**Kick-off: six-axis industrial arm on a linear floor track**

The customer is a young automation firm that builds machine-tending cells. The arm lifts a part beside one end of the track, carries it along, and sets it into a machine on the other side. The first cells are promised to users already, so we can't wait for long-lead tooling. The firm also wants to repair crash damage on site. After the first cells we plan 40 a year.

What it must do:

- Carry 40 kg, gripper included, with the load's centre up to 150 mm in front of the tool face and 100 mm off its axis. Reach 2.55 m from the base's turning axis to the wrist centre.
- Turn a full circle at the base. Move every joint at 150°/s or more.
- Travel at least 1.4 m along the track, at 1.3 m/s or more.
- Return to a taught position within 0.5 mm.
- Take tools to ISO 9409-1-100-6-M8.
- Keep the track within 3.4 × 1.65 m on the floor, and the whole within 1,800 kg for the hall's truck. Floors are up to 20 mm out of level; anchoring is allowed.
- Work two shifts in grinding dust, without daily greasing by hand.
- Hold its pose when power fails, and restart without homing after six months switched off.

The customer's cabinet stands beside the track. It supplies 400 V three-phase motor outputs, 24 V, RS-485, CAN and air at 6 bar, which the tool also needs.

Build cost should stay under €75,000, without cabinet and gripper.

Our shop welds, cuts and bends sheet, turns, grinds shafts and bores, cuts gears (no flank grinding), paints, builds electronics, and mills parts up to 1.6 m. Longer milling, and stress relief of large weldments, go out at a high price. Suppliers cast, forge, mould, extrude, heat-treat and sell drive components.

# The design

**What 40 kg at full stretch asks of the shoulder**

1. **Load case.** I estimate 75 kg for the lower arm, 75 kg for the elbow with its drives, 25 kg for the forearm and 12 kg for the wrist. The last is too low: tilt housing (4.5), tool flange (2.4), hypoid rings (2.2) and other steel parts (about 4) make 13 kg without the aluminium housing and cover. All are to be weighed. Stretched level, with the load's centre 285 mm beyond the wrist centre, axis 3 carries 100 kg·m × 9.81 = 0.98 kNm. Axis 2 carries (75 × 0.55 + 152 × 1.095 + 100) × 9.81 = 3.0 kNm.

2. **No balancer.** A spring or gas balancer would relieve axis 2, but it adds mass, pivots and a service item. A 23 Nm motor on a 161:1 reducer gives 3.15 kNm rated, so I leave the balancer out. The thin margin stays open until the masses are known.

3. **Wrist motors in the elbow.** Each 1 kW motor weighs 3.8 kg. Moving three from the elbow to the wrist adds 11.4 × 9.81 × 1.22 = 136 Nm at axis 2, where only 130 Nm are left. They sit behind the gear case instead, and two concentric shafts run through the forearm.

4. **Iron inboard, aluminium outboard.** A kilogram at the wrist costs axis 2 23 Nm; one in the middle of the lower arm costs 5. Base, frame and lower arm are therefore ductile iron, for stiffness. Elbow, forearm and wrist housings are A356.

5. **Sand castings.** Milled from solid, the lower arm would start as a block of about 335 kg. Die-casting tools are slow to get and can't pay back at 40 a year. Sand patterns suit the early cells and the price. They ask for 1.5° draft, 3 mm machining stock, and bosses inside the walls for screws.

**Seven drives**

6. Reducers with their own main bearings, servo motors with brakes, hypoid sets and mitre gears are bought. Axes 1 and 3 share one motor size, axes 4 to 6 another.

| Axis | Need | Rated / peak | Ratio |
|---|---|---|---|
| Track | see 9 | 3.4 / 8 kN | 10, on a 72 mm pinion |
| 1 | acceleration only | 1,250 / 3,600 Nm | 138 |
| 2 | 3,020 Nm | 3,150 / 7,500 Nm | 161 |
| 3 | 980 Nm | 1,250 / 3,100 Nm | 141 |
| 4 | 119 Nm | 132 / 210 Nm | 55 |
| 5 | 151 Nm | 132 / 240 Nm | 62 |
| 6 | 39 Nm | 68 / 120 Nm | 42 |

   The load puts 40 × 9.81 × √(0.285² + 0.1²) = 119 Nm on axes 4 and 5, and 40 × 9.81 × 0.1 = 39 Nm on axis 6. Axis 6's drive also reacts on axis 5, whose own drive can then carry 112 + 39 = 151 Nm. The flange's own weight adds a little. Axis 1 swings about 670 kg·m² at full stretch. Its peak gives 5.4 rad/s², or 150°/s in half a second, rotor inertia ignored. The forearm's spindle runs in two 7016 bearings 76 mm apart; about 750 Nm of bending puts some 10 kN on each.

7. **Gears without ground flanks.** Our spur gears are hobbed and case hardened, so they grow a little. The lay shaft's bearings sit in eccentric sleeves with 0.2 mm throw, which set the last mesh of axis 4 after a trial assembly.

8. **A full circle, with a stop.** A fixed stop takes its own width out of the turn. Here the stop pin pushes a trailing block along a slot, so axis 1 stops at ±182.5°. Peak torque puts 3,600 / 0.204 = 17.6 kN on the 40 mm pin: 17.6 kN × 78 mm / 6,250 mm³ = 220 MPa in tempered 42CrMo4. Pin and block are replaced after a crash, as are the pegs of axes 2 and 3.

**Three metres of straight track from a 1.6 m mill**

9. **Rack, not screw.** At 1.3 m/s a ball screw of 20 mm lead turns at 3,900 rpm. With a 28 mm core over 1.6 m it whirls near 1,330 rpm on simple supports, and near 3,000 with both ends fixed. A longer lead would pass, but leaves little room for a longer track. A module 3 rack has no such limit. The rated 3.4 kN gives roughly 800 kg of carriage, arm and load 4.3 m/s², rotor inertia ignored. The gearbox slides ±1.5 mm in a slot, and a jack screw sets the mesh.

10. **Welded hollow sections.** In a cast-iron bed, a 20 mm top plate of 2.87 × 1.134 m alone weighs 469 kg. The four main beams, 250 × 150 × 6 and 150 × 150 × 6, weigh about 357 kg together and need only sawing, some holes and welding.

11. **Poured seats.** Stress relief and one long milling pass would go out at a high price. We mill four loose bars, each 1,520 mm long, and weld them on. Then we pour 2 mm of steel-filled epoxy against master bars set parallel within 0.02 mm. This choice follows directly from the cost aim.

12. **Profile rails, size 35.** With the arm stretched diagonally, the worst of four blocks carries about 3.4 kNm × 0.707 × (1 / 0.81 m + 1 / 0.78 m) / 2 + 7.8 kN / 4 = 5.0 kN. The opposite block is pulled up by about 1.1 kN, so the guides must hold down as well.

13. **End of travel.** Steel cams, read by an inductive sensor, begin 320 mm before the buffers; braking from 1.5 m/s at the rated force takes 265 mm for 800 kg alone, and an estimated 281 mm with the rotor's inertia. The other 39 mm give the cabinet 26 ms to react, to be agreed with the customer. Stopping 800 kg at that speed within the buffers' 35 mm would take 26 kN on average, so they only catch what speed is left.

14. **Feet and grease.** Ten M20 feet allow 34 mm down and 10 mm up. A cartridge pump feeds the four blocks, and the rack through a felt pinion.

**Cables through a turning base**

15. An energy chain between the beams bends to 77 / (2 sin 15°) = 149 mm radius. Wires then climb through a 60 mm bore in axis 1, loose in sleeves so that each can twist. Air goes up a fixed pipe to a rotary union, so axis 1 twists no hose. Outside the castings the power wires run in conduit, clamped along the lower arm.

16. A board in the base reads all seven resolvers. While the cabinet is off, a battery keeps the turn counts at about 0.1 mA; six months takes 0.44 Ah.

**How the pieces are made**

- Bed: sawn sections, laser-cut plates, bent guards, fillet welds.
- Carriage: a 24 mm plate, welded to its bars, then faced and drilled.
- Castings: faced, and all but the two covers bored. Dowels and diamond pins locate gear case, nose and wrist.
- Shafts and flanges: turned and ground on their seats.
- Clamps, retainers and gaskets: cut from plate and sheet.

**Order of assembly and service**

1. Weld, paint and level the bed; pour the seats; fit rails, rack and blocks.
2. Fit carriage, gearbox and motor; set the mesh.
3. On a stand, join frame, reducer 1 and base, then reducer 2 and the lower arm.
4. Build the upper arm on the bench and bolt it to the lower arm. Load the wrist through its side opening, then bolt it to the forearm.
5. Lay the harnesses, lower the arm onto two dowels, and fasten it with six M16 bolts.
6. Fit chain, cables and guards; fill oil and calibrate.

The wrist motors' plugs are reached under the elbow's rear cover. Reducer 1 drains through a coupling on the base, and buttons there release the arm's six brakes.

**Check against the brief**

The model doesn't yet include the changes named below: it still has the base without room to draw the stop pin, axis 5's drive rated at 132 Nm, and a motor 2 of 4.5 kW.

- No long-lead tooling: sand patterns serve it; delivery to be confirmed.
- Crash repair on site: missed for the stop pin, which comes out only with the frame off its base. Before release the base must leave room to draw the pin out downward with the frame in place; the space for pin and key is to be worked out. The other stops are separate pieces too; their repair is to be tested.
- 40 kg with the given offset: missed in the worst pose, where axis 5's drive needs 151 Nm and is rated at 132. Before release it must get a hypoid set rated above 151 Nm, with its room in the wrist checked, and its motor and spur gears for the same load; each kilogram this adds at the wrist takes 23 of the 130 Nm left on axis 2. The other static torques are within rating on the masses in 1, but axis 2 has only 4 % in hand, or 130 / 23 = 5.7 kg at the wrist, whose housing and cover aren't counted. So axis 2 isn't shown to hold: the masses must be worked out from the model, and above 3.15 kNm motor 2 and its reducer must grow. To be tested.
- Reach: met, 175 + 1,095 + √(1,270² + 175²) = 2,552 mm.
- Full circle: met, ±180°.
- 150°/s: missed when lifting the full load at full stretch, which takes 7.9 kW from axis 2's 4.5 kW motor. With 15 % lost in the reducer, that motor keeps 150°/s only up to 4.5 × 0.85 / 2.62 = 1.46 kNm. So axis 2 misses it in shorter poses too, and at full stretch even without the load, which leaves 3.02 − 0.04 × 9.81 × 2.65 = 1.98 kNm. With the same loss, axis 3 takes 0.98 × 2.62 / 0.85 = 3.0 kW when it lifts the full load with the forearm level. A 2.8 kW motor would reach only 150 × 2.8 / 3.0 = 140°/s there, so the motor that axes 1 and 3 share has 3.2 kW. That is only 6 % above the need, so the sum must be redone with the wrist's true mass. Elsewhere the gearing allows 175°/s or more; to be tested loaded. Question to the customer before release: may axis 2 lift more slowly wherever it carries over 1.46 kNm, down to 150 × 4.5 × 0.85 / 7.9 = 73°/s with the full load at full stretch? If not, motor 2 and its supply must grow to 7.9 / 0.85 = 9.3 kW.
- Track travel: met, 1,560 mm.
- Track speed: geared for 1.5 m/s at 3,980 motor rpm; to be tested loaded.
- 0.5 mm repeatability: to be tested; unground flanks are the main risk, so the axes' backlash must first be summed at the tool.
- Tool face: met, six M8 on a 100 mm circle, with a 63 mm recess and an 8 mm pin hole.
- Floor space: met, 3.06 × 1.46 m.
- Mass: about 1,635 kg estimated; to be weighed.
- Uneven floor: met, 44 mm of adjustment.
- Two shifts in dust: to be tested. Rails and rack lie open from above and rely on block seals and grease. Grease holds grit, so a cover for them must be designed before release; the model has none.
- No daily greasing: the pump feeds blocks and rack; how long a cartridge lasts at two shifts is to be worked out.
- Holding without power: a brake on every motor; holding to be tested.
- Restart without homing: to be tested with the chosen battery.
- Cabinet supplies: met in kind, as only 400 V, 24 V, RS-485, CAN and air at 6 bar are used. The 6.9 A at 24 V, and two safety inputs for the limit sensor, are to be agreed with the customer.
- Air at the tool: to be tested. Two hoses from valves on the elbow are long enough to reach the wrist, but hang in loops with free ends until a gripper is fitted.
- €75,000: not costed, which must be done before release. Poured seats, sawn sections, sand castings and shared motors serve it.

Still open before release:

- The feet must be clamped down, as an emergency stop would rock the track. The clamps aren't in the model yet; their force is to be worked out.
- With axis 2 far forward the elbow can reach the bed, so the controller must bar that zone.
- Axes 4, 5 and 6 at top speed together could ask 6,080 rpm of motor 6, which allows 5,000; the controller must slow them. The customer has yet to confirm both limits.

design.py (build123d, millimetres) builds the pieces and their assembly, and ends with product, the parts list, where each made piece names the folder of its shop programs. Its other words: bodies: what moves as one, the first standing still; joins: how the copies of a body hold; joints: a tree, each at 0 in the pose drawn; stops: copies that meet at the end of a range; loops: pins that close a linkage; couples: gears, screws, belts and cables; followers: pushed along until they touch; cables: drawn only; order: each copy with the way it comes from, and how far; show: about six seconds of the product at work; pushed: stays until it is moved on; yearly: how many are made in a year; spec: the ratings, loads, sizes and flows of such a product; drives: what moves each axis; tools: tool points with their payload; harnesses: wires and cables with their ends, holds and runs, cut to length. Part 1 of 6:

FILE: design.py
"""Six-axis arm, 40 kg at 2.55 m, on a rack-driven floor track."""
import contextlib
import functools
import itertools
import math
from collections import namedtuple

from build123d import *


# ---------------------------------------------------------------- axes and pose
SEAT_X, SEAT_Z = 20, 535  # the arm's seat on the carriage
SHOULDER_X, SHOULDER_Z = 175, 495
LOWER_ARM, ELBOW_RISE, FOREARM, HAND = 1095, 175, 1270, 135
POSE = {1: 35, 2: -35.5, 3: 77.5, 4: 0, 5: 40, 6: 0}
RANGE = {1: (-180, 180), 2: (-90, 150), 3: (-180, 77.5), 4: (-400, 400), 5: (-125, 120), 6: (-400, 400)}
STROKE, RUN_OUT = (-610, 950), 15  # the working stroke, and the free way from its ends to the buffers, which can then give 35
TRAVEL = (STROKE[0] - RUN_OUT, STROKE[1] + RUN_OUT)

BASE = Pos(SEAT_X, 0, SEAT_Z)
FRAME = BASE * Rot(0, 0, POSE[1])
ARM = FRAME * Pos(SHOULDER_X, 0, SHOULDER_Z) * Rot(0, POSE[2], 0)
ELBOW = ARM * Pos(0, 0, LOWER_ARM) * Rot(0, POSE[3], 0) * Pos(0, 0, ELBOW_RISE)  # x runs along axis 4
WRIST = ELBOW * Pos(FOREARM, 0, 0)
TILT = WRIST * Rot(0, POSE[5], 0)
HERE = Location()
SIDES = (HERE, Rot(0, 0, 180))  # the near side of the track, and the far one

FACING = {"+z": (0, 0, 0), "-z": (180, 0, 0), "+y": (-90, 0, 0), "-y": (90, 0, 0), "+x": (0, 90, 0), "-x": (0, -90, 0)}


def on(way, x=0, y=0, z=0):
    """A place on a face that looks that way."""
    return Pos(x, y, z) * Rot(*FACING[way])


def polar(radius, angle):
    return radius * math.cos(math.radians(angle)), radius * math.sin(math.radians(angle))


def ring(at, radius, angles):
    return [at * Pos(*polar(radius, a)) for a in angles]


def grid(at, xs, ys=(0,)):
    return [at * Pos(x, y) for x in xs for y in ys]


def row(count, pitch, middle=0):
    return [middle + (k - (count - 1) / 2) * pitch for k in range(count)]


def around(count, first=0):
    return [first + k * 360 / count for k in range(count)]


def lifted(places, height):
    return [p * Pos(0, 0, height) for p in places]


def within(frames, places):
    return [f * p for f in (frames if isinstance(frames, (list, tuple)) else [frames]) for p in places]


def meshing(teeth, mate_teeth, toward, phase=0):
    """The turn of a mate that stands in the direction toward, so that its teeth fall into the gaps."""
    return toward + 180 + (180 + (toward - phase) * teeth) / mate_teeth


# ---------------------------------------------------------------- shop sizes
PITCH = {3: 0.5, 4: 0.7, 5: 0.8, 6: 1, 8: 1.25, 10: 1.5, 12: 1.75, 15: 1, 16: 2, 18: 1, 20: 2.5}
CLEAR = {3: 3.4, 4: 4.5, 5: 5.5, 6: 6.6, 8: 9, 10: 11, 12: 13.5, 16: 17.5}
STOCK, DRAFT = 3, 1.5  # machining stock and draft of the castings
PRESS, TIGHT, K5, SLIP = 0.02, 0.03, 0.008, 0.04  # on the shaft's diameter; tight is for gears on seats from 24 and for needle cups, k5 for small bearings
MILLED, SPIGOT = 0.12, 0.02  # the play of milled pilots that centre no gear, and of the spigots of motors and reducers in their H7 seats
SHIM = 0.5  # DIN 988; its thickness is picked at assembly to preload a pair of bearings
GLAND = {2: (2.5, 1.55), 3: (4, 2.3)}  # width and depth of the face groove for an O-ring's cord: 23 % squeeze, 80 % fill
BACKLASH, FINE_BACKLASH = 0.06, 0.02  # of each wheel, in modules; the fine one is for the last mesh before an axis

# ---------------------------------------------------------------- track bed
BED, BED_Y, BED_Z = 2870, 567, 102
BEAM_W, BEAM_H, BEAM_WALL = 250, 150, 6
BEAM_IN, BEAM_TOP = BED_Y - BEAM_W, BED_Z + BEAM_H
TIE_W, TIE_H, TIE_WALL, TIE_TOP = 120, 80, 5, 198
RACK_M, RACK_TEETH, RACK_H, PINION_TEETH = 3, 212, 29, 24  # straight teeth
RACK_L, RACK_X, RACK_Y = math.pi * RACK_M * RACK_TEETH, -270, 300
BAR_L, BAR_Y, BAR_T, LEDGE, GROUT = 1520, (306, 446), 20, 4, 2
BAR_Z = BEAM_TOP + BEAM_H
BAR_TOP = BAR_Z + BAR_T  # the underside of rails and rack
BAR_FLOOR, BAR_LAND = BAR_TOP - GROUT, BAR_TOP + LEDGE
HALVES = [Pos(x, 0, 0) for x in row(2, BAR_L)]
RAIL_L, RAIL_Y, RAIL_W, RAIL_H, RAIL_SINK = 2 * BAR_L, 405, 34, 29, 12  # profile rail, size 35, in one length
RAIL_HOLES = grid(on("+z", 0, -RAIL_Y, BAR_TOP), row(19, 80))
RACK_BACK, RACK_PITCH, RACK_SINK = 26, 190, 7
CAM_L, CAM_W, CAM_H, CAM_PITCH, CAM_SINK, CAM_Y = 308, 20, 25, 240, 9, -342  # the cams are as high as the rack, so the sensor passes over all other steel
CAM_X = (STROKE[1] - STROKE[0] + 6 - CAM_L) / 2
BAR_HOLES = grid(on("+z", 0, -RACK_Y - 16, BAR_TOP), row(8, RACK_PITCH))
CAM_HOLES = grid(on("+z", 0, CAM_Y, BAR_LAND), [side * (x - BAR_L / 2) for side in (-1, 1) for x in row(2, CAM_PITCH, CAM_X)])
RACK_HOLES = [p for p in within(HALVES, BAR_HOLES) if abs(p.position.X - RACK_X) < RACK_L / 2]
SHELF_W, SHELF_H, SHELF_WALL, SHELF_TOP = 120, 80, 4, 396  # the inner beam, which carries the seat strip and the buffers
SEAT_STRIP_Y, SEAT_STRIP_T = (206, BAR_Y[0]), 8
SHELF_Z = SHELF_TOP + SEAT_STRIP_T
SHELF_HOLES = grid(on("+z", 0, -236, SHELF_Z), row(12, RACK_PITCH))  # spare holes for the user's switches
STITCH_L, STITCH_D = 130, 13
STITCHES = grid(Pos(0, -SEAT_STRIP_Y[0], SHELF_TOP), row(10, 275))
FEET_X, FOOT_Y, FOOT_TIP, FOOT_W, FOOT_T = (-1160, -755, -195, 478, 1145), 642, 730, 150, 20
GUSSET_T, GUSSET_H, BACK_T = 12, 98, 8
FEET = [Pos(x, 0, 0) * side for side in SIDES for x in FEET_X]
ACCESSORY_HOLES = [p for x in (-965, -55, 982) for p in grid(on("-y", x, -BED_Y, 168), row(2, 50), row(2, 58))]
ENTRY_X, ENTRY_Z, ENTRY_W, ENTRY_H, ENTRY_D = 1328, 171, 204, 56, 40
ENTRY_HOLES = grid(on("-y", ENTRY_X, -BED_Y, ENTRY_Z), row(2, 120), row(2, 92))
ENTRY_WAYS = row(4, 50)
DUCT_X, DUCT_L, DUCT_OUT, DUCT_Z = -500, 340, 40, (115, 238)
BUFFER_X, BUFFER_Y, BUFFER_Z, BUFFER_L, POST_T, WEB_T = 1160, 266, 440, 60, 25, 20
POST_W, POST_H, POST_BACK = 56, 63, BUFFER_X + BUFFER_L + POST_T  # two gussets stand behind each post
CAP_HOLES = grid(on("+z", 0, -BUFFER_Y, SHELF_Z), row(2, BED - 36))

# ---------------------------------------------------------------- guards
SHEET, SKIRT_T = 2, 4
GUARD_Y, GUARD_KNEE, GUARD_TOP, GUARD_BEVEL, GUARD_LIP, GUARD_HEM = 512, 305, 585, 24, 452, 546
SEAM_X, SEAM_GAP, CAP_L = -511, 2, 95
PANELS = {"short": (-BED / 2, SEAM_X - SEAM_GAP / 2), "long": (SEAM_X + SEAM_GAP / 2, BED / 2)}
GUARD_SCREWS_X, GUARD_SCREW_Z, GUARD_FOOT = row(15, 193, -25), 396, 24
SLOPE = Pos(0, -GUARD_Y, GUARD_KNEE) * Rot(45, 0, 0)  # the outside of the guard's sloping foot
GUARD_ROWS, STRIP_W, STRIP_T = [on("-y", 0, -GUARD_Y, GUARD_SCREW_Z), SLOPE * Pos(0, -15)], 20, 8  # each row of screws has a tapped strip behind the skirt
RIBS_X = row(8, 315)

# ---------------------------------------------------------------- carriage and its drive
PLATE_X, PLATE_Y, PLATE_T, PLATE_STOCK = (-620, 487), 460, 24, 1  # its top is faced after welding
PLATE_Z = SEAT_Z - PLATE_T
BLOCK_H, BLOCKS_X, RISER_X, RISER_W = 48, (-340, 439), (-420, PLATE_X[1]), 100
BLOCK_TOP, RISER_H = BAR_TOP + BLOCK_H, 45
BLOCKS = [Pos(x, y, BAR_TOP) for y in (-RAIL_Y, RAIL_Y) for x in BLOCKS_X]
BLOCK_HOLES = grid(on("+z", z=BLOCK_H), row(2, 62), row(2, 82))
BLOCK_BOLTS = lifted(within(BLOCKS, BLOCK_HOLES), SEAT_Z - BLOCK_TOP)
END_PORT = on("+x", 56, 0, 38)  # a guide block takes its grease at the top or at the end
APRON_T, APRON_Z, APRON_Y, TOOTH_Y = 8, SHELF_Z + 8, 230, (300, 350)  # the apron drops between the buffers, and beside the far rail to the seat bar
APRON_WAY = on("+x", PLATE_X[1] + APRON_T, -335, 495)  # for the near block's grease line
DRIVE = Pos(-420, -RACK_Y + RACK_M * PINION_TEETH / 2, SEAT_Z)
GEARBOX_H, ADAPTER_H, GEARBOX_RATIO = 75, 80, 10
GEARBOX_HOLES = ring(HERE, 84, around(8, 22.5))
GEARBOX_D, MESH_SET = 186, 1.5  # the gearbox slides so far each way in its slot; a jack screw sets the mesh and takes the teeth's thrust
JACK, JACK_GAP, JACK_Z = DRIVE * Pos(0, GEARBOX_D / 2), 8, 8
JACK_HOLES = grid(HERE, row(2, 34), (JACK_GAP + WEB_T / 2,))
FELT_TEETH, FELT_W = 18, 27  # a felt pinion greases the rack
FELT = Pos(-290, -RACK_Y + RACK_M * FELT_TEETH / 2, SEAT_Z)
ADAPTER_HOLES = ring(on("+z", z=GEARBOX_H), 52, around(4))
PINION_Z, PINION_W, PINION_SEAT = BAR_TOP + 1, 31, 40
LUGS_X = (-BUFFER_X - TRAVEL[0], BUFFER_X - TRAVEL[1] - WEB_T)
PUMP, PUMP_Z = Pos(235, 260, SEAT_Z), 42  # the height of its axis
PUMP_LINE = on("+x", z=PUMP_Z)
PUMP_HOLES = grid(HERE, (-36,), row(2, 96))
PUMP_SOCKET = on("-x", -112, 0, PUMP_Z)
PUMP_OUTLETS = [on("-y", 4, -23, 100), on("+x", 54, -9, 83), on("+y", -30, 38, 60), on("+y", -8, 38, 24), on("+x", 54, 9, 83)]
LINE_WAY = Pos(246, 165, SEAT_Z)  # one line goes down through the plate
TOP_PORTS = [p * Pos(0, 0, SEAT_Z - BAR_TOP) for p in BLOCKS[::2]]  # over the rear blocks
GREASE_PORTS = [TOP_PORTS[0] * Rot(0, 0, -20), BLOCKS[1] * END_PORT * Rot(0, 0, 30), TOP_PORTS[1] * Rot(0, 0, -90), BLOCKS[3] * END_PORT * Rot(0, 0, 55), FELT * Rot(0, 0, 10)]
GREASE_RING = (6, 2)
# A cam begins 320 before each buffer. Over it the cabinet watches the braking ramp, and stops the track if it is too fast: 281 from full speed at the rated force, and as much
# on the motor's brake. The sensor's two outputs are on only while it is off the cams, so a dead one reads as a cam. It leaves the cam in the run-out, which signals overtravel
SENSOR, SENSOR_TOP, SENSOR_GAP = Pos(-sum(STROKE) / 2, CAM_Y, SEAT_Z), 15, 4
SENSOR_FACE = BAR_LAND + CAM_H + SENSOR_GAP - SEAT_Z
CLIP_D, CLIP_HOLE = 5, Pos(10, 0)
CLIPS = [Pos(x, y, SEAT_Z) * Rot(0, 0, turn) for x, y, turn in (
    (465, 395, 90), (-60, 412, 90), (-150, 368, 100), (-400, 250, 140), (-535, -300, 190), (-335, -432, 90),
    (-40, 322, 85), (-275, 262, 130), (-386, 90, 180), (0, 292, -100), (-245, 250, -50), (-372, -20, 180))]
CLIPS += [Pos(x, y, PLATE_Z) * Rot(0, 180, turn) for x, y, turn in ((290, 50, -20), (400, -265, -30))]  # under the plate
CAMS = grid(Pos(0, CAM_Y, BAR_LAND), row(2, 2 * CAM_X))
CAM_SEATS = grid(Pos(0, 0, CAM_H - CAM_SINK), row(2, CAM_PITCH))

# ---------------------------------------------------------------- energy chain
LINK, LINK_H, LINK_W, CHEEK, CHAIN_LINKS = 77, 88, 230, 8, 18
CHAIN_Y, TRAY_T, TRAY_X = -65, 4, (-1430, -120)
LINK_TURN, LINK_PLAY, LUG_R, LUG_D = 30, 0.3, 27, 7  # a lug in an arc stops each hinge when straight and when bent
ANCHOR = Pos(-445, CHAIN_Y, TIE_TOP + TRAY_T + LINK_H / 2 + 0.5) * Rot(0, 180, 0)  # the first pin
TOW, TOW_SWING = Pos(-675, CHAIN_Y, SEAT_Z + 13), (-60, LINK_TURN)  # the last pin; the tow end is the pivoting kind


def chain_bends(track):
    """The angle of each hinge. The chain lies straight in its tray, rises in its tightest bend, and opens into an arch that sags toward the carriage."""
    def bends(start, spread):
        return [LINK_TURN * min(max(k + 1 - start, 0), 1) / (1 + (max(k - start, 0) / spread) ** 3) for k in range(CHAIN_LINKS)]

    def miss(start, spread):
        reach = TOW.position - ANCHOR.position
        return sum((Vector(*polar(LINK, 180 - heading)) for heading in itertools.accumulate(bends(start, spread))), -Vector(reach.X + track, reach.Z))
    start, spread, nudge = 7.5 - track / (2 * LINK), 6, 1e-4
    for _ in range(12):  # Newton's method brings the last pin onto the tow end
        gap = miss(start, spread)
        a, b = (miss(start + nudge, spread) - gap) / nudge, (miss(start, spread + nudge) - gap) / nudge
        start, spread = start - gap.cross(b).Z / a.cross(b).Z, spread - a.cross(gap).Z / a.cross(b).Z
    return bends(start, spread)


BENDS = chain_bends(0)
CHAIN = list(itertools.accumulate(BENDS[1:], lambda link, bend: link * Pos(LINK, 0, 0) * Rot(0, bend, 0), initial=ANCHOR * Rot(0, BENDS[0], 0)))  # each link's first pin
ANCHOR_HOLES = grid(on("+z", ANCHOR.position.X + 85, CHAIN_Y, TIE_TOP + TRAY_T), (0,), row(2, 76))
TOW_HOLES = grid(on("+z", TOW.position.X + 85, CHAIN_Y, SEAT_Z), (0,), row(2, 76))
COMB_X = 45  # the comb in each end bracket that the cables are tied to
CHAIN_LANES = {"sensor": (-92, CLIP_D), "earth": (-81, 5), "motor": (-66, 12), "power": (10, 21), "data": (56, 11), "air": (74, 12), "pump": (91, CLIP_D)}  # place across the chain, and cable diameter
EARTHS, LUG_T = {"bed": on("+y", 120, BED_Y, BED_Z + 50), "carriage": on("+z", -480, CHAIN_Y + CHAIN_LANES["earth"][0], SEAT_Z)}, 1  # bare spots for the earth lugs, which the screws stand off by

# ---------------------------------------------------------------- servo motors, flanges to IEC 60072
Motor = namedtuple("Motor", "square length pilot circle screw flange shaft collar reach")
TRACK_MOTOR = Motor(170, 222, 130, 200, 12, 18, 28, 5, 55)
MAIN_MOTOR = Motor(124, 258, 110, 145, 8, 16, 24, 28, 51)  # axes 1 and 3
SHOULDER_MOTOR = Motor(150, 270, 130, 165, 10, 16, 28, 28, 58)
WRIST_MOTOR = Motor(80, 158, 70, 90, 6, 12, 14, 16, 40)
Key = namedtuple("Key", "width height seat hub")  # DIN 6885; the 24 shafts, one of which is hollow, have the low key in a shallower seat
KEYS = {10: Key(3, 3, 1.8, 1.4), 12: Key(4, 4, 2.5, 1.8), 14: Key(5, 5, 3, 2.3), 20: Key(6, 6, 3.5, 2.8), 24: Key(8, 5, 2.5, 3.3), 25: Key(8, 7, 4, 3.3), 28: Key(8, 7, 4, 3.3), 40: Key(12, 8, 5, 3.3)}
END_SCREW = {12: 5, 14: 6, 24: 10, 25: 8, 40: 16}


def motor_holes(at, motor):
    return ring(at, motor.circle / 2, around(4, 45))


def round_pilot(d):
    """Bore and cord of the O-ring that lies in the face round a pilot."""
    return (d + 3, 2) if d < 150 else (d + 4, 3)


# ---------------------------------------------------------------- base and axis 1
SKIRT_R, NECK_Z, PAD_Z, PAD_R, PADS = 240, 150, 40, 282, (0, 120, 240)
BASE_HOLES = [Rot(0, 0, a) * Pos(250, y) for a in PADS for y in row(2, 40)]
PAD_NOTCHES = [Rot(0, 0, a) * p for a in PADS for p in grid(on("-z", PAD_R), (0,), row(2, 52)) + grid(on("-z", 236), (0,), row(2, 126))]
BASE_DOWELS = ring(HERE, 205, PADS[1:])  # the base takes the first in a bore, and the second in a slot that points at the first
DOWEL_SLOT, DOWEL_DEPTH = (12 + MILLED, 15), 18
FLOOR_Z = (68, 90)  # the floor that carries reducer 1
BASE_EARTH = on("-z", -100, -64, FLOOR_Z[0])
FIXTURE_HOLES = ring(Pos(0, 0, 130), 180, (40, 100, 140, 220))  # plugged after machining
OIL_PORT, OIL_OUTLET, OIL_HOSE = Rot(0, 0, -30) * on("-z", 80, 0, FLOOR_Z[1]) * Rot(0, 0, -19), Rot(0, 0, -20) * Pos(166, 0, 133), 8  # a hose leads from the bottom of reducer 1 to the capped coupling
# The stop pin pushes a trailing block to either end of its slot, so axis 1 stops at 182.5 degrees each way
STOP1_R, STOP_PIN_D, TRAIL, TRAIL_FOOT, TRAIL_NOSE, KEEPER_T = 204, 40, 39, (40, 60, 14), (26, 20, 42), 8
KEEPER = Pos(-STOP1_R, 0, 148)
KEEPER_L, KEEPER_HOLES = 184, grid(HERE, (-17,), row(2, 164)) + grid(HERE, (33,), row(2, 60))
BOX_X, BOX_W, BOX_H, COVER_D, COVER_WALL = -292, 320, 178, 88, 6
COVER = on("-x", BOX_X, 0, BOX_H / 2 + 1) * Rot(0, 0, -90)  # x runs toward -y, y upward
COVER_HOLES = grid(HERE, row(2, BOX_W - 34), row(2, BOX_H - 38))
GASKET_T, GASKET_GAP = 2, 1.6
PANEL = COVER * Pos(0, 0, COVER_D)
SOCKETS = {"power": (50, -47, 40), "data": (-20, -47, 23), "axis 7": (105, -35, 23), "air": (-70, -47, 20)}
SOCKET_IN, SOCKET_OUT = 14, 18
BOARD_W, BOARD_H, BOARD_T, BOARD_AT, BOARD_LIFT = 160, 70, 1.6, (40, 35), 10
BOARD_HOLES = grid(HERE, row(2, BOARD_W - 10), row(2, BOARD_H - 10))
RELEASE_AT, RELEASE_IN, BATTERY_AT, BATTERY_H = (-90, 38), 20, (-112, -22), 18
RIM_Z, FRAME_Z, CASE1_D = 165, 181, 246
CARRIER1_HOLES = ring(on("-z", z=FLOOR_Z[1]), 80, around(12, 15))
CASE1_HOLES = ring(on("-z", z=FRAME_Z), 138, around(16, 11.25))
TUBE_D, TUBE_TOP, TUBE_RING = 68, 310, (75, 2)
TUBE_HOLES = ring(on("-z", z=FLOOR_Z[0]), 56, around(3))
GEAR1_M, GEAR1_TEETH, PINION1_TEETH, GEAR1_Z, GEAR1_W = 2.5, 95, 31, 264, 22
GEAR1_HOLES = ring(on("+z", z=GEAR1_Z), 51, around(6))
MOTOR1 = on("+z", -GEAR1_M * (GEAR1_TEETH + PINION1_TEETH) / 2, 0, 315) * Rot(0, 0, 90)
REDUCTION = {1: 45, 2: 161, 3: 141}

# ---------------------------------------------------------------- frame, lower arm, axes 2 and 3
DISC_R, DISC_TOP, RING_R, CHEEK_Y, RING_Y = 170, 306, 184, (58, 62), 70
FOOTING_Y, BULGE_WAY = (88, 68), 232  # the cheek stands on a wider footing, whose two shoulders stop axis 2; the disc swells toward the near rear
OIL_PLUGS = {1: grid(on("+z", 0, 95, DISC_TOP - 1), row(2, 90)),
             2: [p for y, angles in ((CHEEK_Y[1], (0, 180, 270)), (FOOTING_Y[1], (90,))) for p in ring(on("+y", SHOULDER_X, y, SHOULDER_Z), 125, angles)]}  # their holes also take the fixture's screws
STOP_PIN = on("-z", STOP1_R, 0, 245)
STOP_PIN_L, PIN_COLLAR = 87, (50, 6)
PIN_SHANK, PIN_SCREW_SEAT = 42, 39  # the shank takes the drive's peak of 17.6 kN at 220 MPa, and the screw only keeps it in; pin and block are renewed after a crash
HUB_Y, ARM_IN, ARM_PARTING, SEAT_Y, RIM_Y, ARM_WALL = -115, -122, -140, -143, -156, 9
Reducer = namedtuple("Reducer", "flange thick body depth output stand circle screw screws hub_circle hub_screw hub_angles")
REDUCER2 = Reducer(344, 25, 280, 62, 264, 45, 316, 12, tuple(a + k for a in (33, 145, 215, 319) for k in row(3, 19)), 224, 12, (*row(14, 15, 270), *row(4, 15, 90)))
REDUCER3 = Reducer(224, 20, 180, 62, 170, 27, 202, 8, tuple(around(12, 15)), 144, 10, (*row(5, 15, 35), *row(5, 15, 145), *row(3, 15, 270)))
AXIS2 = on("-y", SHOULDER_X, -RING_Y, SHOULDER_Z)
MOTOR2 = on("+y", SHOULDER_X, RING_Y, SHOULDER_Z) * Rot(0, 0, 180)
HUBS = {REDUCER2: on("-y", 0, HUB_Y, 0), REDUCER3: on("-y", 0, HUB_Y, LOWER_ARM)}
HUB_PILOT = 80
ARM_ROWS = [(32, 138, -211, 80), (190, 139, -228, 84), (500, 129, -230, 76), (880, 116, -224, 63), (1082, 102, -196, 50)]  # z, half width, outer face, its half width
ARM_BOSSES = grid(on("-y", y=-234), row(2, 112), (211, 516, 835))  # plugged holes for the user's equipment
ARM_VENTS = [on("+y", p.position.X, ARM_IN + 0.5, p.position.Z) for p in ARM_BOSSES if p.position.Z > 300]  # they also take the fixture's screws
ARM_CLAMPS = [on("-y", 0, -231, 162), on("-y", 0, -221, 972)]
ARM_EARTH = on("-y", 0, SEAT_Y - 8, 1046)  # a boss inside the upper window
STOP2_R, STOP3_R, DAMPER_D, DAMPER_H, DAMPER_STUD = 218, 135, 40, 16, 20
STOP3_SKEW = 8  # it keeps the peg behind the gear case's joint
DAMPERS3 = ring(on("+y", 0, ARM_IN, LOWER_ARM), STOP3_R, row(2, 66, 90 - STOP3_SKEW))
BUMPER = on("+x", 137, -141, 350)

# ---------------------------------------------------------------- elbow housing and axis 4
HOUSING_Y, HOUSING_Z, HOUSING_WALL, DRUM_R, DRUM_Y = 102, (-102, 170), 8, 114, (-88, 60)
CASE_X, CASE_Y, CASE_Z, WALL_X, CASE_FLANGE, CASE_SEAT = (113, 185), 98, (-100, 158), 127, 25, 13
AXIS3 = on("-y", 0, DRUM_Y[0], -ELBOW_RISE)
MOTOR3 = on("+y", 0, DRUM_Y[1], -ELBOW_RISE) * Rot(0, 0, 90)
PEGS = {2: ring(on("+y", y=ARM_IN), STOP2_R, row(2, 41, -90)),  # they meet the frame's footing
        3: Pos(0, 0, -ELBOW_RISE) * Rot(0, -sum(RANGE[3]) / 2 - STOP3_SKEW, 0) * on("-y", 0, 2 - HOUSING_Y, STOP3_R)}  # it meets the dampers
PEG_TYRE = (30, DAMPER_D, 24)
PEG_SIZES = {2: (56, 36, 44, PEG_TYRE[2]), 3: (20, 26, 48)}  # height, the shank's diameter and length, and a tyre's seat, for the drives' peaks of 35 and 23 kN; pegs and tyres are renewed after a crash
REAR_LEAN, REAR_X, REAR_Y, REAR_R, REAR_T, REAR_LIP = 12, (-106, 108), 96, 26, 10, 3  # the rear cover; its lip hides the gasket and limits the squeeze
REAR = Pos(-119, 0, 39) * Rot(0, REAR_LEAN, 0) * on("-x")  # the rim that it lies on; x runs up the rim
REAR_WINDOW = (-88, 72, -74, 74)  # the wrist motors' plugs are reached through it
REAR_HOLES = grid(HERE, (-42,), row(2, 166)) + grid(HERE, (84,), row(2, 140))
REAR_HUMPS, REAR_SEAT = ((-22, 62, 37, 22), (-103, -62, 19, 27)), 7  # from, to, and the height at each end; the screws' heads are half sunk
CASE_HOLES = [on("+x", CASE_X[0], y, z) for y, z in ((-66, 105), (-47, 135), (-66, -34), (66, -34), (0, -72))]  # where the motors leave room
CASE_PINS = [on("+x", CASE_X[0], y, z) for y, z in ((72, -72), (-74, 134))]
GLANDS, GLAND_L = [on("+y", x, HOUSING_Y + 2, z) for x, z in ((-98, -52), (-84, -10))], 26  # for the wrist motors' power and resolver trunks
NOSE_HOLES = [on("+x", CASE_X[1], s * y, z) for y, z in ((76, -76), (85, 56), (76, 136)) for s in (-1, 1)]
NOSE_CORNERS = NOSE_HOLES[:2] + NOSE_HOLES[4:]
NOSE_PINS = [on("+x", CASE_X[1], y, z) for y, z in ((-88, 96), (40, -91))]  # of each pair, the first is a dowel and the second a diamond pin
CASE_BOSSES = [*((*span, *rise) for span in ((-120, -64), (64, 120)) for rise in ((-130, -64), (124, 190))),
               (73, 120, 44, 92), (-120, -73, 44, 74), (-120, -79, 86, 106), (30, 50, -130, -82)]  # inside the case's wall, for screws and dowels: y from and to, z from and to
CASE_PLUGS, DRUM_PLUGS = grid(on("+y", 156, CASE_Y, 30), (0,), row(2, 140)), grid(on("+y", 0, DRUM_Y[1] - 6, -ELBOW_RISE), row(2, 156))  # oil in and out
NOSE_FLANGE, NOSE_END = 20, 322
NOSE_DATUM, CASE_PORT = 116, 46  # the first is cut with the seats of one side and clocked for those of the other; the pinions pass the second
SPINDLE_X, SPINDLE_BEARINGS, COLLAR_X, TUBE_END, PLATE_END = 180, (190, 266), 324, 1060, 1080
SPINDLE_HOLES, TUBE_PILOT = ring(HERE, 53, around(10)), 92
GEAR4_HOLES = ring(HERE, 32, around(8))
GEAR4_M, GEAR4_TEETH, LAY_TEETH, GEAR4_X, GEAR4_W, GEAR4_BACKLASH = 1.25, 137, 17, 163, 20, 0.04
WHEEL_M, WHEEL_TEETH, PINION4_TEETH, SHIFT4 = 1, 96, 14, 0.3
LAY_Z = GEAR4_M * (GEAR4_TEETH + LAY_TEETH) / 2
SHAFT_M, SHAFT_TEETH, PINION5_TEETH, WRIST_TEETH, FACE = 1.5, 54, 26, 32, 12
SHAFT_BORE, INNER_D, INNER_SEAT = 14.2, 12, 10  # the outer shaft's bore as drawn tube; the inner shaft, and its gear seats, which pass through the bushes
BUSH_D, BUSH_L, BUSH_PLAY = 15, 12, 0.1  # pressing a bush in and the gear over it take 0.055 of that play
GEAR6_HUB = 13.4  # the length of the inner shaft's front gear, whose hub runs against the flange of the bush
SHAFT_SPRING = 3  # a wave spring of 5 free height preloads the outer shaft's bearings and takes up tolerance and heat
SHAFT_BEARINGS, GEAR_SEAL_X = (SPINDLE_X, TUBE_END - SHAFT_SPRING), 171
GEARS_X = CASE_X[0] + WRIST_MOTOR.collar
ALONG = on("+x")  # z runs along axis 4, x downward
LAY = ALONG * Pos(-LAY_Z, 0)
# The lay bearings sit in eccentric sleeves. After a trial assembly both are turned to the mark that leaves 0.02 of backlash at the tube gear's high spot, and set in retaining compound;
# that takes up what the gears grow in hardening, and only ever opens the motor's mesh
SLEEVE_D, THROW = 32, 0.2
SLEEVE_LINE = LAY * Pos(0, -THROW)
MOTOR_ANGLE = {4: 111, 5: 235.5, 6: 124.5}
MOTOR_LINE = {4: LAY * Pos(*polar(WHEEL_M * (WHEEL_TEETH + PINION4_TEETH) / 2, MOTOR_ANGLE[4])),
              **{k: ALONG * Pos(*polar(SHAFT_M * (SHAFT_TEETH + PINION5_TEETH) / 2, MOTOR_ANGLE[k])) for k in (5, 6)}}
MOTOR_PHASE = {4: meshing(WHEEL_TEETH, PINION4_TEETH, MOTOR_ANGLE[4], meshing(GEAR4_TEETH, LAY_TEETH, 180)),
               **{k: meshing(SHAFT_TEETH, PINION5_TEETH, MOTOR_ANGLE[k]) for k in (5, 6)}}
BACKWARD = Pos(0, 0, CASE_X[0]) * Rot(180, 0, 0)
CASE_TAPS = [hole for line in MOTOR_LINE.values() for hole in motor_holes(line * BACKWARD, WRIST_MOTOR)]
WALL_TAPS = [hole for hole in CASE_TAPS if hole.position.Z > 140 or abs(hole.position.Y) > 80 and hole.position.Z > 50]  # these end in the wall or its bosses
FLOOR_TAPS = [hole for hole in CASE_TAPS if hole not in WALL_TAPS]
BRACKET_Y, BRACKET_T, BRACKET_X, DECK_X, DECK_Z, DECK_T = 104, 8, (-68, 105), (-138, 290), 184, 12
BRACKET_SPOTS = ((-47, 110), (-47, 30), (81, 110))
BRACKET_HOLES = [on(way, x, side * BRACKET_Y, z) for way, side in (("-y", -1), ("+y", 1)) for x, z in BRACKET_SPOTS]
DECK_HOLES = grid(on("+z", z=DECK_Z), (-48, 18, 85), row(2, 2 * BRACKET_Y + BRACKET_T))
VALVE = on("+z", -35, -45, DECK_Z + DECK_T)
VALVE_L, VALVE_W, VALVE_PORT = 132, 64, 13
VALVE_HOLES = grid(HERE, (0,), row(2, VALVE_W + 14))
HOSE_CLAMP = on("+z", 215, -45, DECK_Z + DECK_T) * Rot(0, 0, 90)
HOSE_D, HOSE_Z, HOSE_PITCH, HOSE_CAP = 24, 24, 28, 3

# ---------------------------------------------------------------- wrist
WRIST_R, WRIST_Y, NECK_H, SLOT_Y = 99, 80, 70, 22
WRIST_BACK = PLATE_END - FOREARM
WRIST_HOLES = grid(HERE, row(2, 108), row(2, 124))  # across axis 4
WRIST_DOWELS = grid(HERE, row(2, 118))  # a dowel and two diamond pins stand out of the wrist plate into forearm and wrist; they fix the centres of the two spur meshes
PINION_ANGLE = {5: -63.6, 6: 63.6}
PINION_LINE = {k: ALONG * Pos(*polar(SHAFT_M * WRIST_TEETH, a)) for k, a in PINION_ANGLE.items()}
GEAR_ROOM, SIDE_GEAR_L = 32, 27
PINION_BEARING_X, NEEDLE_X, PINION_TIP = -153, -91, -45  # a roller thrust bearing takes each pinion's 5 kN both ways, and needles carry it next to its head
PINION_COLLAR, RETAINER_D, RETAINER_T, RETAINER_EAR, RETAINER_PITCH = 28, 50, 8, 15, 58  # a retainer clamps the thrust bearing's outer ring
RETAINER_HOLES = grid(HERE, row(2, RETAINER_PITCH))
TILT_SEALS = ((125, 140, 7), (130, 145, 7))  # far side and cover side; each has a shoulder, and the drum's cross bore clears the larger one's lip
(DRUM_D, FAR_BORE, SEAL_W), (LAND_D, WRIST_BORE, _) = TILT_SEALS
BAND_Y, HUB5_D, HUB5_Y, LID_R, LID_T = 32, 90, 52, 91, 8
WHEEL_R, WHEEL_WEB, WHEEL_BACK = (47, 64), 57, 66  # the hypoid rings
CHEEK_IN, CHEEK_OUT, CHEEK_SINK = 69, 100, 4.4  # the far cheek, whose crossed roller bearing makes the bevel shaft a stiff trunnion
CHEEK_HOLES, RING6_HOLES = ring(HERE, 41.5, around(8)), ring(HERE, 22.5, around(8))  # crossed roller bearing RU66: counterbored 4.5 holes in the outer ring, M4 threads in the inner
WRIST_PLUGS = [on("+x", WRIST_R - 0.5, 50, 0), on("+y", WRIST_BACK + 18, WRIST_Y, -10)]  # oil in and out
LID_HOLES, LID_RING = ring(HERE, 81, around(8, 12)), (149, 2)
RING5_HOLES = ring(HERE, 30.5, around(6))
HYPOID = {5: 30, 6: 20}
MITRE_M, MITRE_TEETH, MITRE_FRONT, MITRE_BACK, MITRE_ROOM = 4, 16, 20, 35, 73  # flanks at 1040 MPa and roots at 240 under the rated 68 Nm
TILT_SEAT, FLANGE_SEAL_X, FLANGE_SEAL = 39, 52, (38, 50, 7)  # from the wrist centre to the three bearing shoulders in the tilt housing, and to its seal and cap
FLANGE_D, FLANGE_RECESS, FLANGE_CIRCLE = 125, 63, 100  # ISO 9409-1-100-6-M8

# ---------------------------------------------------------------- bearings (bore, outside, width) and harness clamps
B6000, B6005, B7016, B7008, B71911, B32906 = (10, 26, 8), (25, 47, 12), (80, 125, 22), (40, 68, 15), (55, 80, 13), (30, 47, 12)
HK2020, CROSSED, ZARN = (20, 26, 20), (35, 95, 15), (15, 45, 40)
ZARN_WASHER, ZARN_RING = 35, 16  # the diameter of its two shaft washers, and the width of the outer ring between them
ZARN_SEAT = row(2, ZARN_RING, PINION_BEARING_X + ZARN[2] / 2)
TAIL_END, TAIL_WASHER = TILT_SEAT + SHIM + B32906[2], 5
LANE, CORD, CONDUIT, CLAMP_L, CLAMP_W, CLAMP_H = 17, 12, 14, 76, 20, 18
TRUNKS = (11.8, 14)  # the power wires and the resolver pairs in their sleeves, before motors 1 and 2 branch off
WAYS = {"trunk": (TRUNKS[0], CORD, TRUNKS[1]), "harness": (CORD, CORD, CONDUIT)}
GLAND_BORES = (CONDUIT, 9.5)
CLAMP_HOLES, WIDE_WASHER = grid(HERE, row(2, CLAMP_L - 16)), (6.4, 18, 1.6)
SPACER, SPACER_T = on("-z", -112, 0, FLOOR_Z[0]) * Rot(0, 0, -90), 12  # it holds the harness clear of the screw heads under the floor
BASE_CLAMP = SPACER * Pos(0, 0, SPACER_T)
# The air climbs axis 1 in a standing pipe with a rotary union on top, so no hose twists
PIPE_START, PIPE_BEND, PIPE_WALL = (-150, 0, FLOOR_Z[0] - SPACER_T - CORD / 2), 36, 1
UNION_Z, UNION_SOCKET, UNION_OUTLET = (290, 334), 16, on("+y", 0, 24, 380)
PIPE_JOINT, JOINT_L = on("-x", *PIPE_START) * Pos(0, 0, -UNION_SOCKET), 40
FRAME_CLAMPS = [on("+y", 0, -6, 352) * Rot(0, 0, 180), on("+y", -10, 174, 240) * Rot(0, 0, 70), on("-y", 36, -176, 246) * Rot(0, 0, -48)]
LEDGE_Z, LEDGE_TIES = (250, 258), row(2, 12, BULGE_WAY)  # the harness hangs under a ledge of the frame, in ties at these angles
DRUM_CLAMP = on("-z", 0, -25, -ELBOW_RISE - DRUM_R - 2) * Rot(0, 0, 90)


# ================================================================ sketches and features
Feature = namedtuple("Feature", "kind places sizes")
FEATURES = {}  # what each piece was built from, in order
OPEN, HELD = [[]], []


def piece(make):
    """Builds a piece once, and keeps its list of features."""
    @functools.cache
    @functools.wraps(make)
    def built(*sizes, **more):
        OPEN.append([])
        part = make(*sizes, **more)
        FEATURES[id(part)] = OPEN.pop()
        return part
    return built


def note(kind, places, **sizes):
    places = places if isinstance(places, list) else [places]
    OPEN[-1].append(Feature(kind, places, sizes))
    return places


def outline(points):
    """A face through corners (x, y) or (x, y, radius)."""
    ends, edges = [], []
    for before, here, after in zip([points[-1], *points], points, [*points[1:], points[0]]):
        corner, radius = Vector(*here[:2]), here[2] if len(here) > 2 else 0
        if not radius:
            ends.append((corner, corner))
            continue
        back, ahead = ((Vector(*p[:2]) - corner).normalized() for p in (before, after))
        half = math.acos(back.dot(ahead)) / 2
        first, last = (corner + way * (radius / math.tan(half)) for way in (back, ahead))
        ends.append((first, last, corner + (back + ahead).normalized() * (radius / math.sin(half) - radius)))
    for here, after in zip(ends, [*ends[1:], ends[0]]):
        if len(here) > 2:
            edges.append(Edge.make_three_point_arc(here[0], here[2], here[1]))
        if (after[0] - here[1]).length > 1e-6:
            edges.append(Edge.make_line(here[1], after[0]))
    face = Face(Wire(edges))
    return face if face.normal_at().Z > 0 else outline(points[::-1])


def oblong(x0, x1, y0, y1, radius=0):
    return outline([(x0, y0, radius), (x1, y0, radius), (x1, y1, radius), (x0, y1, radius)])


def square(width, height, radius=0):
    return oblong(-width / 2, width / 2, -height / 2, height / 2, radius)


def hull(*circles):
    """The face inside a band that is stretched anticlockwise round circles (x, y, radius)."""
    ways = [math.degrees(math.atan2(b[1] - a[1], b[0] - a[0]) - math.acos((a[2] - b[2]) / math.dist(a[:2], b[:2]))) for a, b in zip(circles, circles[1:] + circles[:1])]
    spot = lambda c, angle: Vector(c[0], c[1]) + Vector(*polar(c[2], angle))
    edges = []
    for k, c in enumerate(circles):
        edges.append(Edge.make_three_point_arc(spot(c, ways[k - 1]), spot(c, ways[k - 1] + (ways[k] - ways[k - 1]) % 360 / 2), spot(c, ways[k])))
        edges.append(Edge.make_line(spot(c, ways[k]), spot(circles[(k + 1) % len(circles)], ways[k])))
    return Face(Wire(edges))


def turn_at(a, b, c):
    """The angle by which a path turns left at b."""
    return (math.degrees(math.atan2(c[1] - b[1], c[0] - b[0]) - math.atan2(b[1] - a[1], b[0] - a[0])) + 180) % 360 - 180


def beside(path, distance):
    """The path that runs at that distance to the left."""
    normals = [Vector(a[1] - b[1], b[0] - a[0]).normalized() for a, b in zip(path, path[1:])]
    shifts = [(m + n) * (distance / (1 + m.dot(n))) for m, n in zip([normals[0], *normals], [*normals, normals[-1]])]
    return [(p[0] + s.X, p[1] + s.Y) for p, s in zip(path, shifts)]


@contextlib.contextmanager
def together(mode=Mode.SUBTRACT):
    """The features within it are cut, or added, in one operation, which is quicker on a large piece."""
    HELD.append([])
    yield
    add(HELD.pop(), mode=mode)


def put_on(body, at, mode):
    bodies = within(at, [body])
    if HELD:
        HELD[-1] += bodies
    else:
        add(bodies, mode=mode)


def prism(face, height, at=HERE, mode=Mode.ADD):
    put_on(Solid.extrude(face, face.normal_at() * height), at, mode)


def block(x0, x1, y0, y1, z0, z1, radius=0, mode=Mode.ADD):
    prism(oblong(x0, x1, y0, y1, radius), z1 - z0, Pos(0, 0, z0), mode)


def rod(d, z0, z1, at=HERE, mode=Mode.ADD):
    put_on(Solid.make_cylinder(d / 2, z1 - z0, Plane.XY.offset(z0)), at, mode)


def revolved(profile, at=HERE, mode=Mode.ADD):
    """A body of revolution through (radius, z) or (radius, z, fillet)."""
    with BuildPart(mode=Mode.PRIVATE) as body:
        revolve(Plane.XZ * outline(profile), Axis.Z)
    put_on(body.part, at, mode)


def turned(outside, inside=(), edge=0.5):
    """A stepped shaft or bush: z, diameter, z, diameter ... z; a pair of diameters is a cone. Its edges are chamfered."""
    def line(steps):
        pairs = [d if isinstance(d, tuple) else (d, d) for d in steps[1::2]]
        points = [(d / 2, z) for pair, z0, z1 in zip(pairs, steps[::2], steps[2::2]) for d, z in zip(pair, (z0, z1))]
        return [p for p, q in zip(points, [None, *points]) if p != q]
    corners, profile = line(outside) + line(inside or (outside[0], 0, outside[-1]))[::-1], []
    for a, b, c in zip([corners[-1], *corners], corners, [*corners[1:], corners[0]]):
        if b[0] and turn_at(a, b, c) > 80 and min(math.dist(a, b), math.dist(b, c)) > 2 * edge:
            profile += [tuple(u + (v - u) * edge / math.dist(b, p) for u, v in zip(b, p)) for p in (a, c)]
        else:
            profile.append(b)
    note("turned", HERE, profile=profile)
    revolved(profile)


def drafted(face, at, above, below=0, edge=0, mode=Mode.ADD):
    """A cast body that tapers from its parting, with its far edges rounded."""
    halves = [Solid.extrude_taper(face, Vector(0, 0, height), DRAFT) for height in (above, below) if height]
    if edge:
        halves = [half.fillet(edge, half.faces().sort_by(Axis.Z)[-1].edges()) for half in halves]
    for half in halves[:1] + [lower.mirror(Plane.XY) for lower in halves[1:]]:
        put_on(half, at, mode)


def boss(d, height, at, edge=3, mode=Mode.ADD):
    revolved([(0, 0), (d / 2 + height * math.tan(math.radians(DRAFT)), 0), (d / 2, height, edge), (0, height)], at, mode)


def plate(face, thickness, at=HERE):
    note("plate", at, thickness=thickness)
    prism(face, thickness, at)


def folded(path, thickness, x0, x1):
    """Sheet that lies to the left of a path (y, z), bent to an inner radius of its thickness."""
    note("folded", HERE, path=path, thickness=thickness, x0=x0, x1=x1)
    turns = [0, *(turn_at(*three) for three in zip(path, path[1:], path[2:])), 0]
    right = [(*p, t and thickness * (1 + (t > 0))) for p, t in zip(path, turns)]
    left = [(*p, t and thickness * (1 + (t < 0))) for p, t in zip(beside(path, thickness), turns)]
    prism(outline(right + left[::-1]), x1 - x0, across(x0))


def across(x):
    """The plane across the track or the forearm: y to the right, z upward."""
    return Plane.YZ.offset(x).location


def hollow_section(width, height, wall, length, y, z):
    note("section", Pos(0, y, z), w=width, h=height, wall=wall, length=length)
    prism(square(width, height, 2 * wall), length, across(-length / 2) * Pos(y, z))
    prism(square(width - 2 * wall, height - 2 * wall, wall), length, across(-length / 2) * Pos(y, z), Mode.SUBTRACT)


def drill(places, d, depth, reamed=False, run_out=True):
    rod(d, -depth, 0, note("drill", places, d=d, depth=depth, reamed=reamed), Mode.SUBTRACT)
    if reamed and run_out and d <= 25:
        rod(d - 0.3, -depth - 1, -depth, places, Mode.SUBTRACT)


def tap(places, d, depth, through=False, pitch=None, point=False):
    core, floor = (d - PITCH[d]) / 2, -depth - 3 * PITCH[d]
    end = [(0, -depth)] if through else [(core, -depth), (core, floor), (0, floor - 0.36 * core * point)]
    revolved([(0, 0), (d / 2, 0), (d / 2, -depth), *end], note("tap", places, d=d, depth=depth, through=through, pitch=pitch or PITCH[d]), Mode.SUBTRACT)


def spotface(places, d, height):
    """A flat seat for a screw's head, cleared to that height."""
    rod(d, 0, height, note("spotface", places, d=d, height=height), Mode.SUBTRACT)


def bore(at, d, depth, cored=0, fit=True, datum=False):
    """A round seat, with a lead-in if something fits it, or a datum, which is as true but has none; cored is the opening that is there already."""
    mouth = [(d / 2 + 0.8, 0), (d / 2, -0.8)] if fit and not datum else [(d / 2, 0)]
    revolved([(0, 0), *mouth, (d / 2, -depth), (0, -depth)], note("bore", at, d=d, depth=depth, cored=cored, fit=fit, datum=datum), Mode.SUBTRACT)


def faced(at, d, cored=0, height=2 * STOCK):
    bore(at * Pos(0, 0, height), d, height, cored, fit=False)


def gland(at, size):
    """The face groove of an O-ring (bore, cord)."""
    (width, depth), r = GLAND[size[1]], sum(size) / 2
    revolved([(r - width / 2, 0), (r - width / 2, -depth), (r + width / 2, -depth), (r + width / 2, 0)], note("gland", at, d=2 * r, w=width, depth=depth), Mode.SUBTRACT)


def in_gland(at, size):
    return at * Pos(0, 0, -GLAND[size[1]][1] / 2)


def undercut(at, width, length, height):
    """A round-ended room behind a bore's wall, from its lower flank upward; it is long along y."""
    prism(square(width, length, width / 2), height, note("undercut", at, w=width, h=length, height=height), Mode.SUBTRACT)


def window(at, width, length, depth, radius):
    prism(square(width, length, radius), -depth, note("window", at), Mode.SUBTRACT)


def pocket(at, width, length, depth, radius=11):
    prism(square(width, length, radius), -depth, note("pocket", at, w=width, h=length, r=radius, depth=depth), Mode.SUBTRACT)


def skimmed(at, width, length, height=2 * STOCK):
    pocket(at * Pos(0, 0, height), width, length, height)

def half_tooth(module, count, radius, shift=0, backlash=BACKLASH):
    """Half the angle that an involute tooth of 20 degrees takes up at that radius."""
    involute, pressure = lambda a: math.tan(a) - a, math.radians(20)
    base = module * count / 2 * math.cos(pressure)
    return math.degrees((math.pi / 2 + 2 * shift * math.tan(pressure) - backlash) / count + involute(pressure) - involute(math.acos(min(base / radius, 1))))


def tip(module, count, shift=0):
    return module * (count + 2 + 2 * shift)


def teeth(module, count, z0, z1, shift=0, backlash=BACKLASH):
    """Cuts the gaps of a spur gear; one tooth stands on +x."""
    note("teeth", HERE, module=module, count=count, z0=z0, z1=z1, shift=shift, backlash=backlash)
    top, root = tip(module, count, shift) / 2 + 0.1 * module, tip(module, count, shift) / 2 - 2.25 * module
    foot = max(root, module * count / 2 * math.cos(math.radians(20)))
    radii = [foot + (top - foot) * f for f in ((0, 0.08, 0.3, 0.6, 1) if count < 60 else (0, 0.5, 1))]
    spot = lambda r, side, a: Vector(*polar(r, a + side * half_tooth(module, count, r, shift, backlash)), z0)
    edges = []
    for a in around(count):
        edges += [Edge.make_three_point_arc(*(spot(r, side, a) for r in radii[k:k + 3])) for side in (-1, 1) for k in range(0, len(radii) - 1, 2)]
        edges += [Edge.make_line(spot(root, side, a), spot(foot, side, a)) for side in (-1, 1) if foot > root]
        edges += [Edge.make_line(spot(top, -1, a), spot(top, 1, a)), Edge.make_line(spot(root, 1, a), spot(root, -1, a + 360 / count))]
    put_on(Solid.extrude(Face(Wire.make_circle(top + module, Plane.XY.offset(z0)), Wire.combine(edges)), (0, 0, z1 - z0)), HERE, Mode.SUBTRACT)


def keyway(d, z0, z1):
    width, depth = KEYS[d].width, KEYS[d].hub
    note("keyway", HERE, d=d, w=width, to=d / 2 + depth, z0=z0, z1=z1)
    block(0, d / 2 + depth, -width / 2, width / 2, z0, z1, mode=Mode.SUBTRACT)


def key_place(d, z):
    """The floor of a shaft's key seat."""
    return on("+x", d / 2 - KEYS[d].seat, 0, z)


def key_seat(d, z, length):
    pocket(on("+x", d / 2 + 0.5, 0, z), length, KEYS[d].width, KEYS[d].seat + 0.5, KEYS[d].width / 2)


def key(d, length, at=HERE):
    prism(square(length - 0.1, KEYS[d].width - 0.02, KEYS[d].width / 2 - 0.01), KEYS[d].height, at)


# ================================================================ track bed
@piece
def make_far_beam():
    with BuildPart() as beam:
        hollow_section(BEAM_W, BEAM_H, BEAM_WALL, BED, BED_Y - BEAM_W / 2, BED_Z + BEAM_H / 2)
        tap(EARTHS["bed"], 6, BEAM_WALL, through=True)
    return beam.part


@piece
def make_near_beam():
    with BuildPart() as beam:
        hollow_section(BEAM_W, BEAM_H, BEAM_WALL, BED, BEAM_W / 2 - BED_Y, BED_Z + BEAM_H / 2)
        tap(ACCESSORY_HOLES, 12, BEAM_WALL, through=True)
        tap(ENTRY_HOLES, 6, BEAM_WALL, through=True)
        drill([on(way, ENTRY_X + x, -y, ENTRY_Z) for way, y in (("-y", BED_Y), ("+y", BEAM_IN)) for x in ENTRY_WAYS], ENTRY_D, BEAM_WALL)  # spare ways for the user's cables
    return beam.part


@piece
def make_upper_beam():
    with BuildPart() as beam:
        hollow_section(BEAM_H, BEAM_H, BEAM_WALL, BED, -BEAM_IN - BEAM_H / 2, BEAM_TOP + BEAM_H / 2)
    return beam.part


@piece
def make_cross_tie():
    with BuildPart() as tie:
        hollow_section(TIE_W, TIE_H, TIE_WALL, 2 * BEAM_IN, 0, TIE_TOP - TIE_H / 2)
        drill(on("-z", z=TIE_TOP - TIE_H), 8, TIE_WALL)  # vent
    return tie.part


@piece
def make_seat_bar():
    with BuildPart() as bar:
        block(-BAR_L / 2, BAR_L / 2, -BAR_Y[1], -BAR_Y[0], BAR_Z, BAR_LAND)
        for shoulder, width in ((RAIL_Y + RAIL_W / 2 + GROUT, RAIL_W + 2 * GROUT), (RACK_Y + RACK_BACK + GROUT, 30)):  # rail and rack each lie against a shoulder
            pocket(on("+z", 0, width / 2 - shoulder, BAR_LAND), BAR_L + 50, width, LEDGE + GROUT)
        tap(lifted(RAIL_HOLES + BAR_HOLES, -GROUT) + CAM_HOLES, 8, 12)
    return bar.part


@piece
def make_inner_beam():
    with BuildPart() as beam:
        hollow_section(SHELF_W, SHELF_H, SHELF_WALL, BED, SHELF_W / 2 - BEAM_IN, SHELF_TOP - SHELF_H / 2)
    return beam.part


@piece
def make_seat_strip():
    with BuildPart() as strip:
        block(-BED / 2, BED / 2, -SEAT_STRIP_Y[1], -SEAT_STRIP_Y[0], SHELF_TOP, SHELF_Z)
        tap(SHELF_HOLES + CAP_HOLES, 8, SEAT_STRIP_T, through=True)
    return strip.part


@piece
def make_stitch_weld():
    """The bead in the corner between the seat strip's edge and the inner beam."""
    r, half, rim = STITCH_D / 2, STITCH_L / 2, SEAT_STRIP_Y[0] - BEAM_IN + SHELF_W
    with BuildPart() as bead:
        revolved([(0, -half), (r, -half, r - 1), (r, half, r - 1), (0, half)], on("+x"))
        block(-half, half, -r, 0, 0, r, mode=Mode.SUBTRACT)
        prism(oblong(rim - SHELF_W, rim, -SHELF_H, 0, 2 * SHELF_WALL), STITCH_L, across(-half), Mode.SUBTRACT)
    return bead.part


@piece
def make_grout(under):
    back, front, ends, holes = {"rail": (RAIL_Y + RAIL_W / 2, RAIL_Y - RAIL_W / 2, row(2, RAIL_L), within(HALVES, RAIL_HOLES)),
                                "rack": (RACK_Y + RACK_BACK, BAR_Y[0], row(2, RACK_L, RACK_X), RACK_HOLES)}[under]
    with BuildPart() as grout:
        block(*ends, -back - GROUT, -front, BAR_FLOOR, BAR_TOP)
        block(*ends, -back - GROUT, -back, BAR_TOP, BAR_TOP + LEDGE)
        drill(holes, CLEAR[8], GROUT)
    return grout.part


@piece
def make_foot_plate():
    with BuildPart() as foot:
        plate(outline([(-FOOT_W / 2, -BED_Y), (-FOOT_W / 2, -FOOT_TIP, 4), (FOOT_W / 2, -FOOT_TIP, 4), (FOOT_W / 2, -BED_Y)]), FOOT_T, Pos(0, 0, BED_Z))
        tap(on("+z", 0, -FOOT_Y, BED_Z + FOOT_T), 20, FOOT_T, through=True)
    return foot.part


@piece
def make_foot_back():
    with BuildPart() as back:
        plate(oblong(-FOOT_W / 2, FOOT_W / 2, 0, GUSSET_H), BACK_T)
    return back.part


@piece
def make_gusset():
    reach = FOOT_TIP - BED_Y - BACK_T - 4
    with BuildPart() as gusset:
        plate(outline([(0, 0), (0, GUSSET_H), (-40, GUSSET_H, 6), (-reach, 12, 4), (-reach, 0)]), GUSSET_T)
    return gusset.part
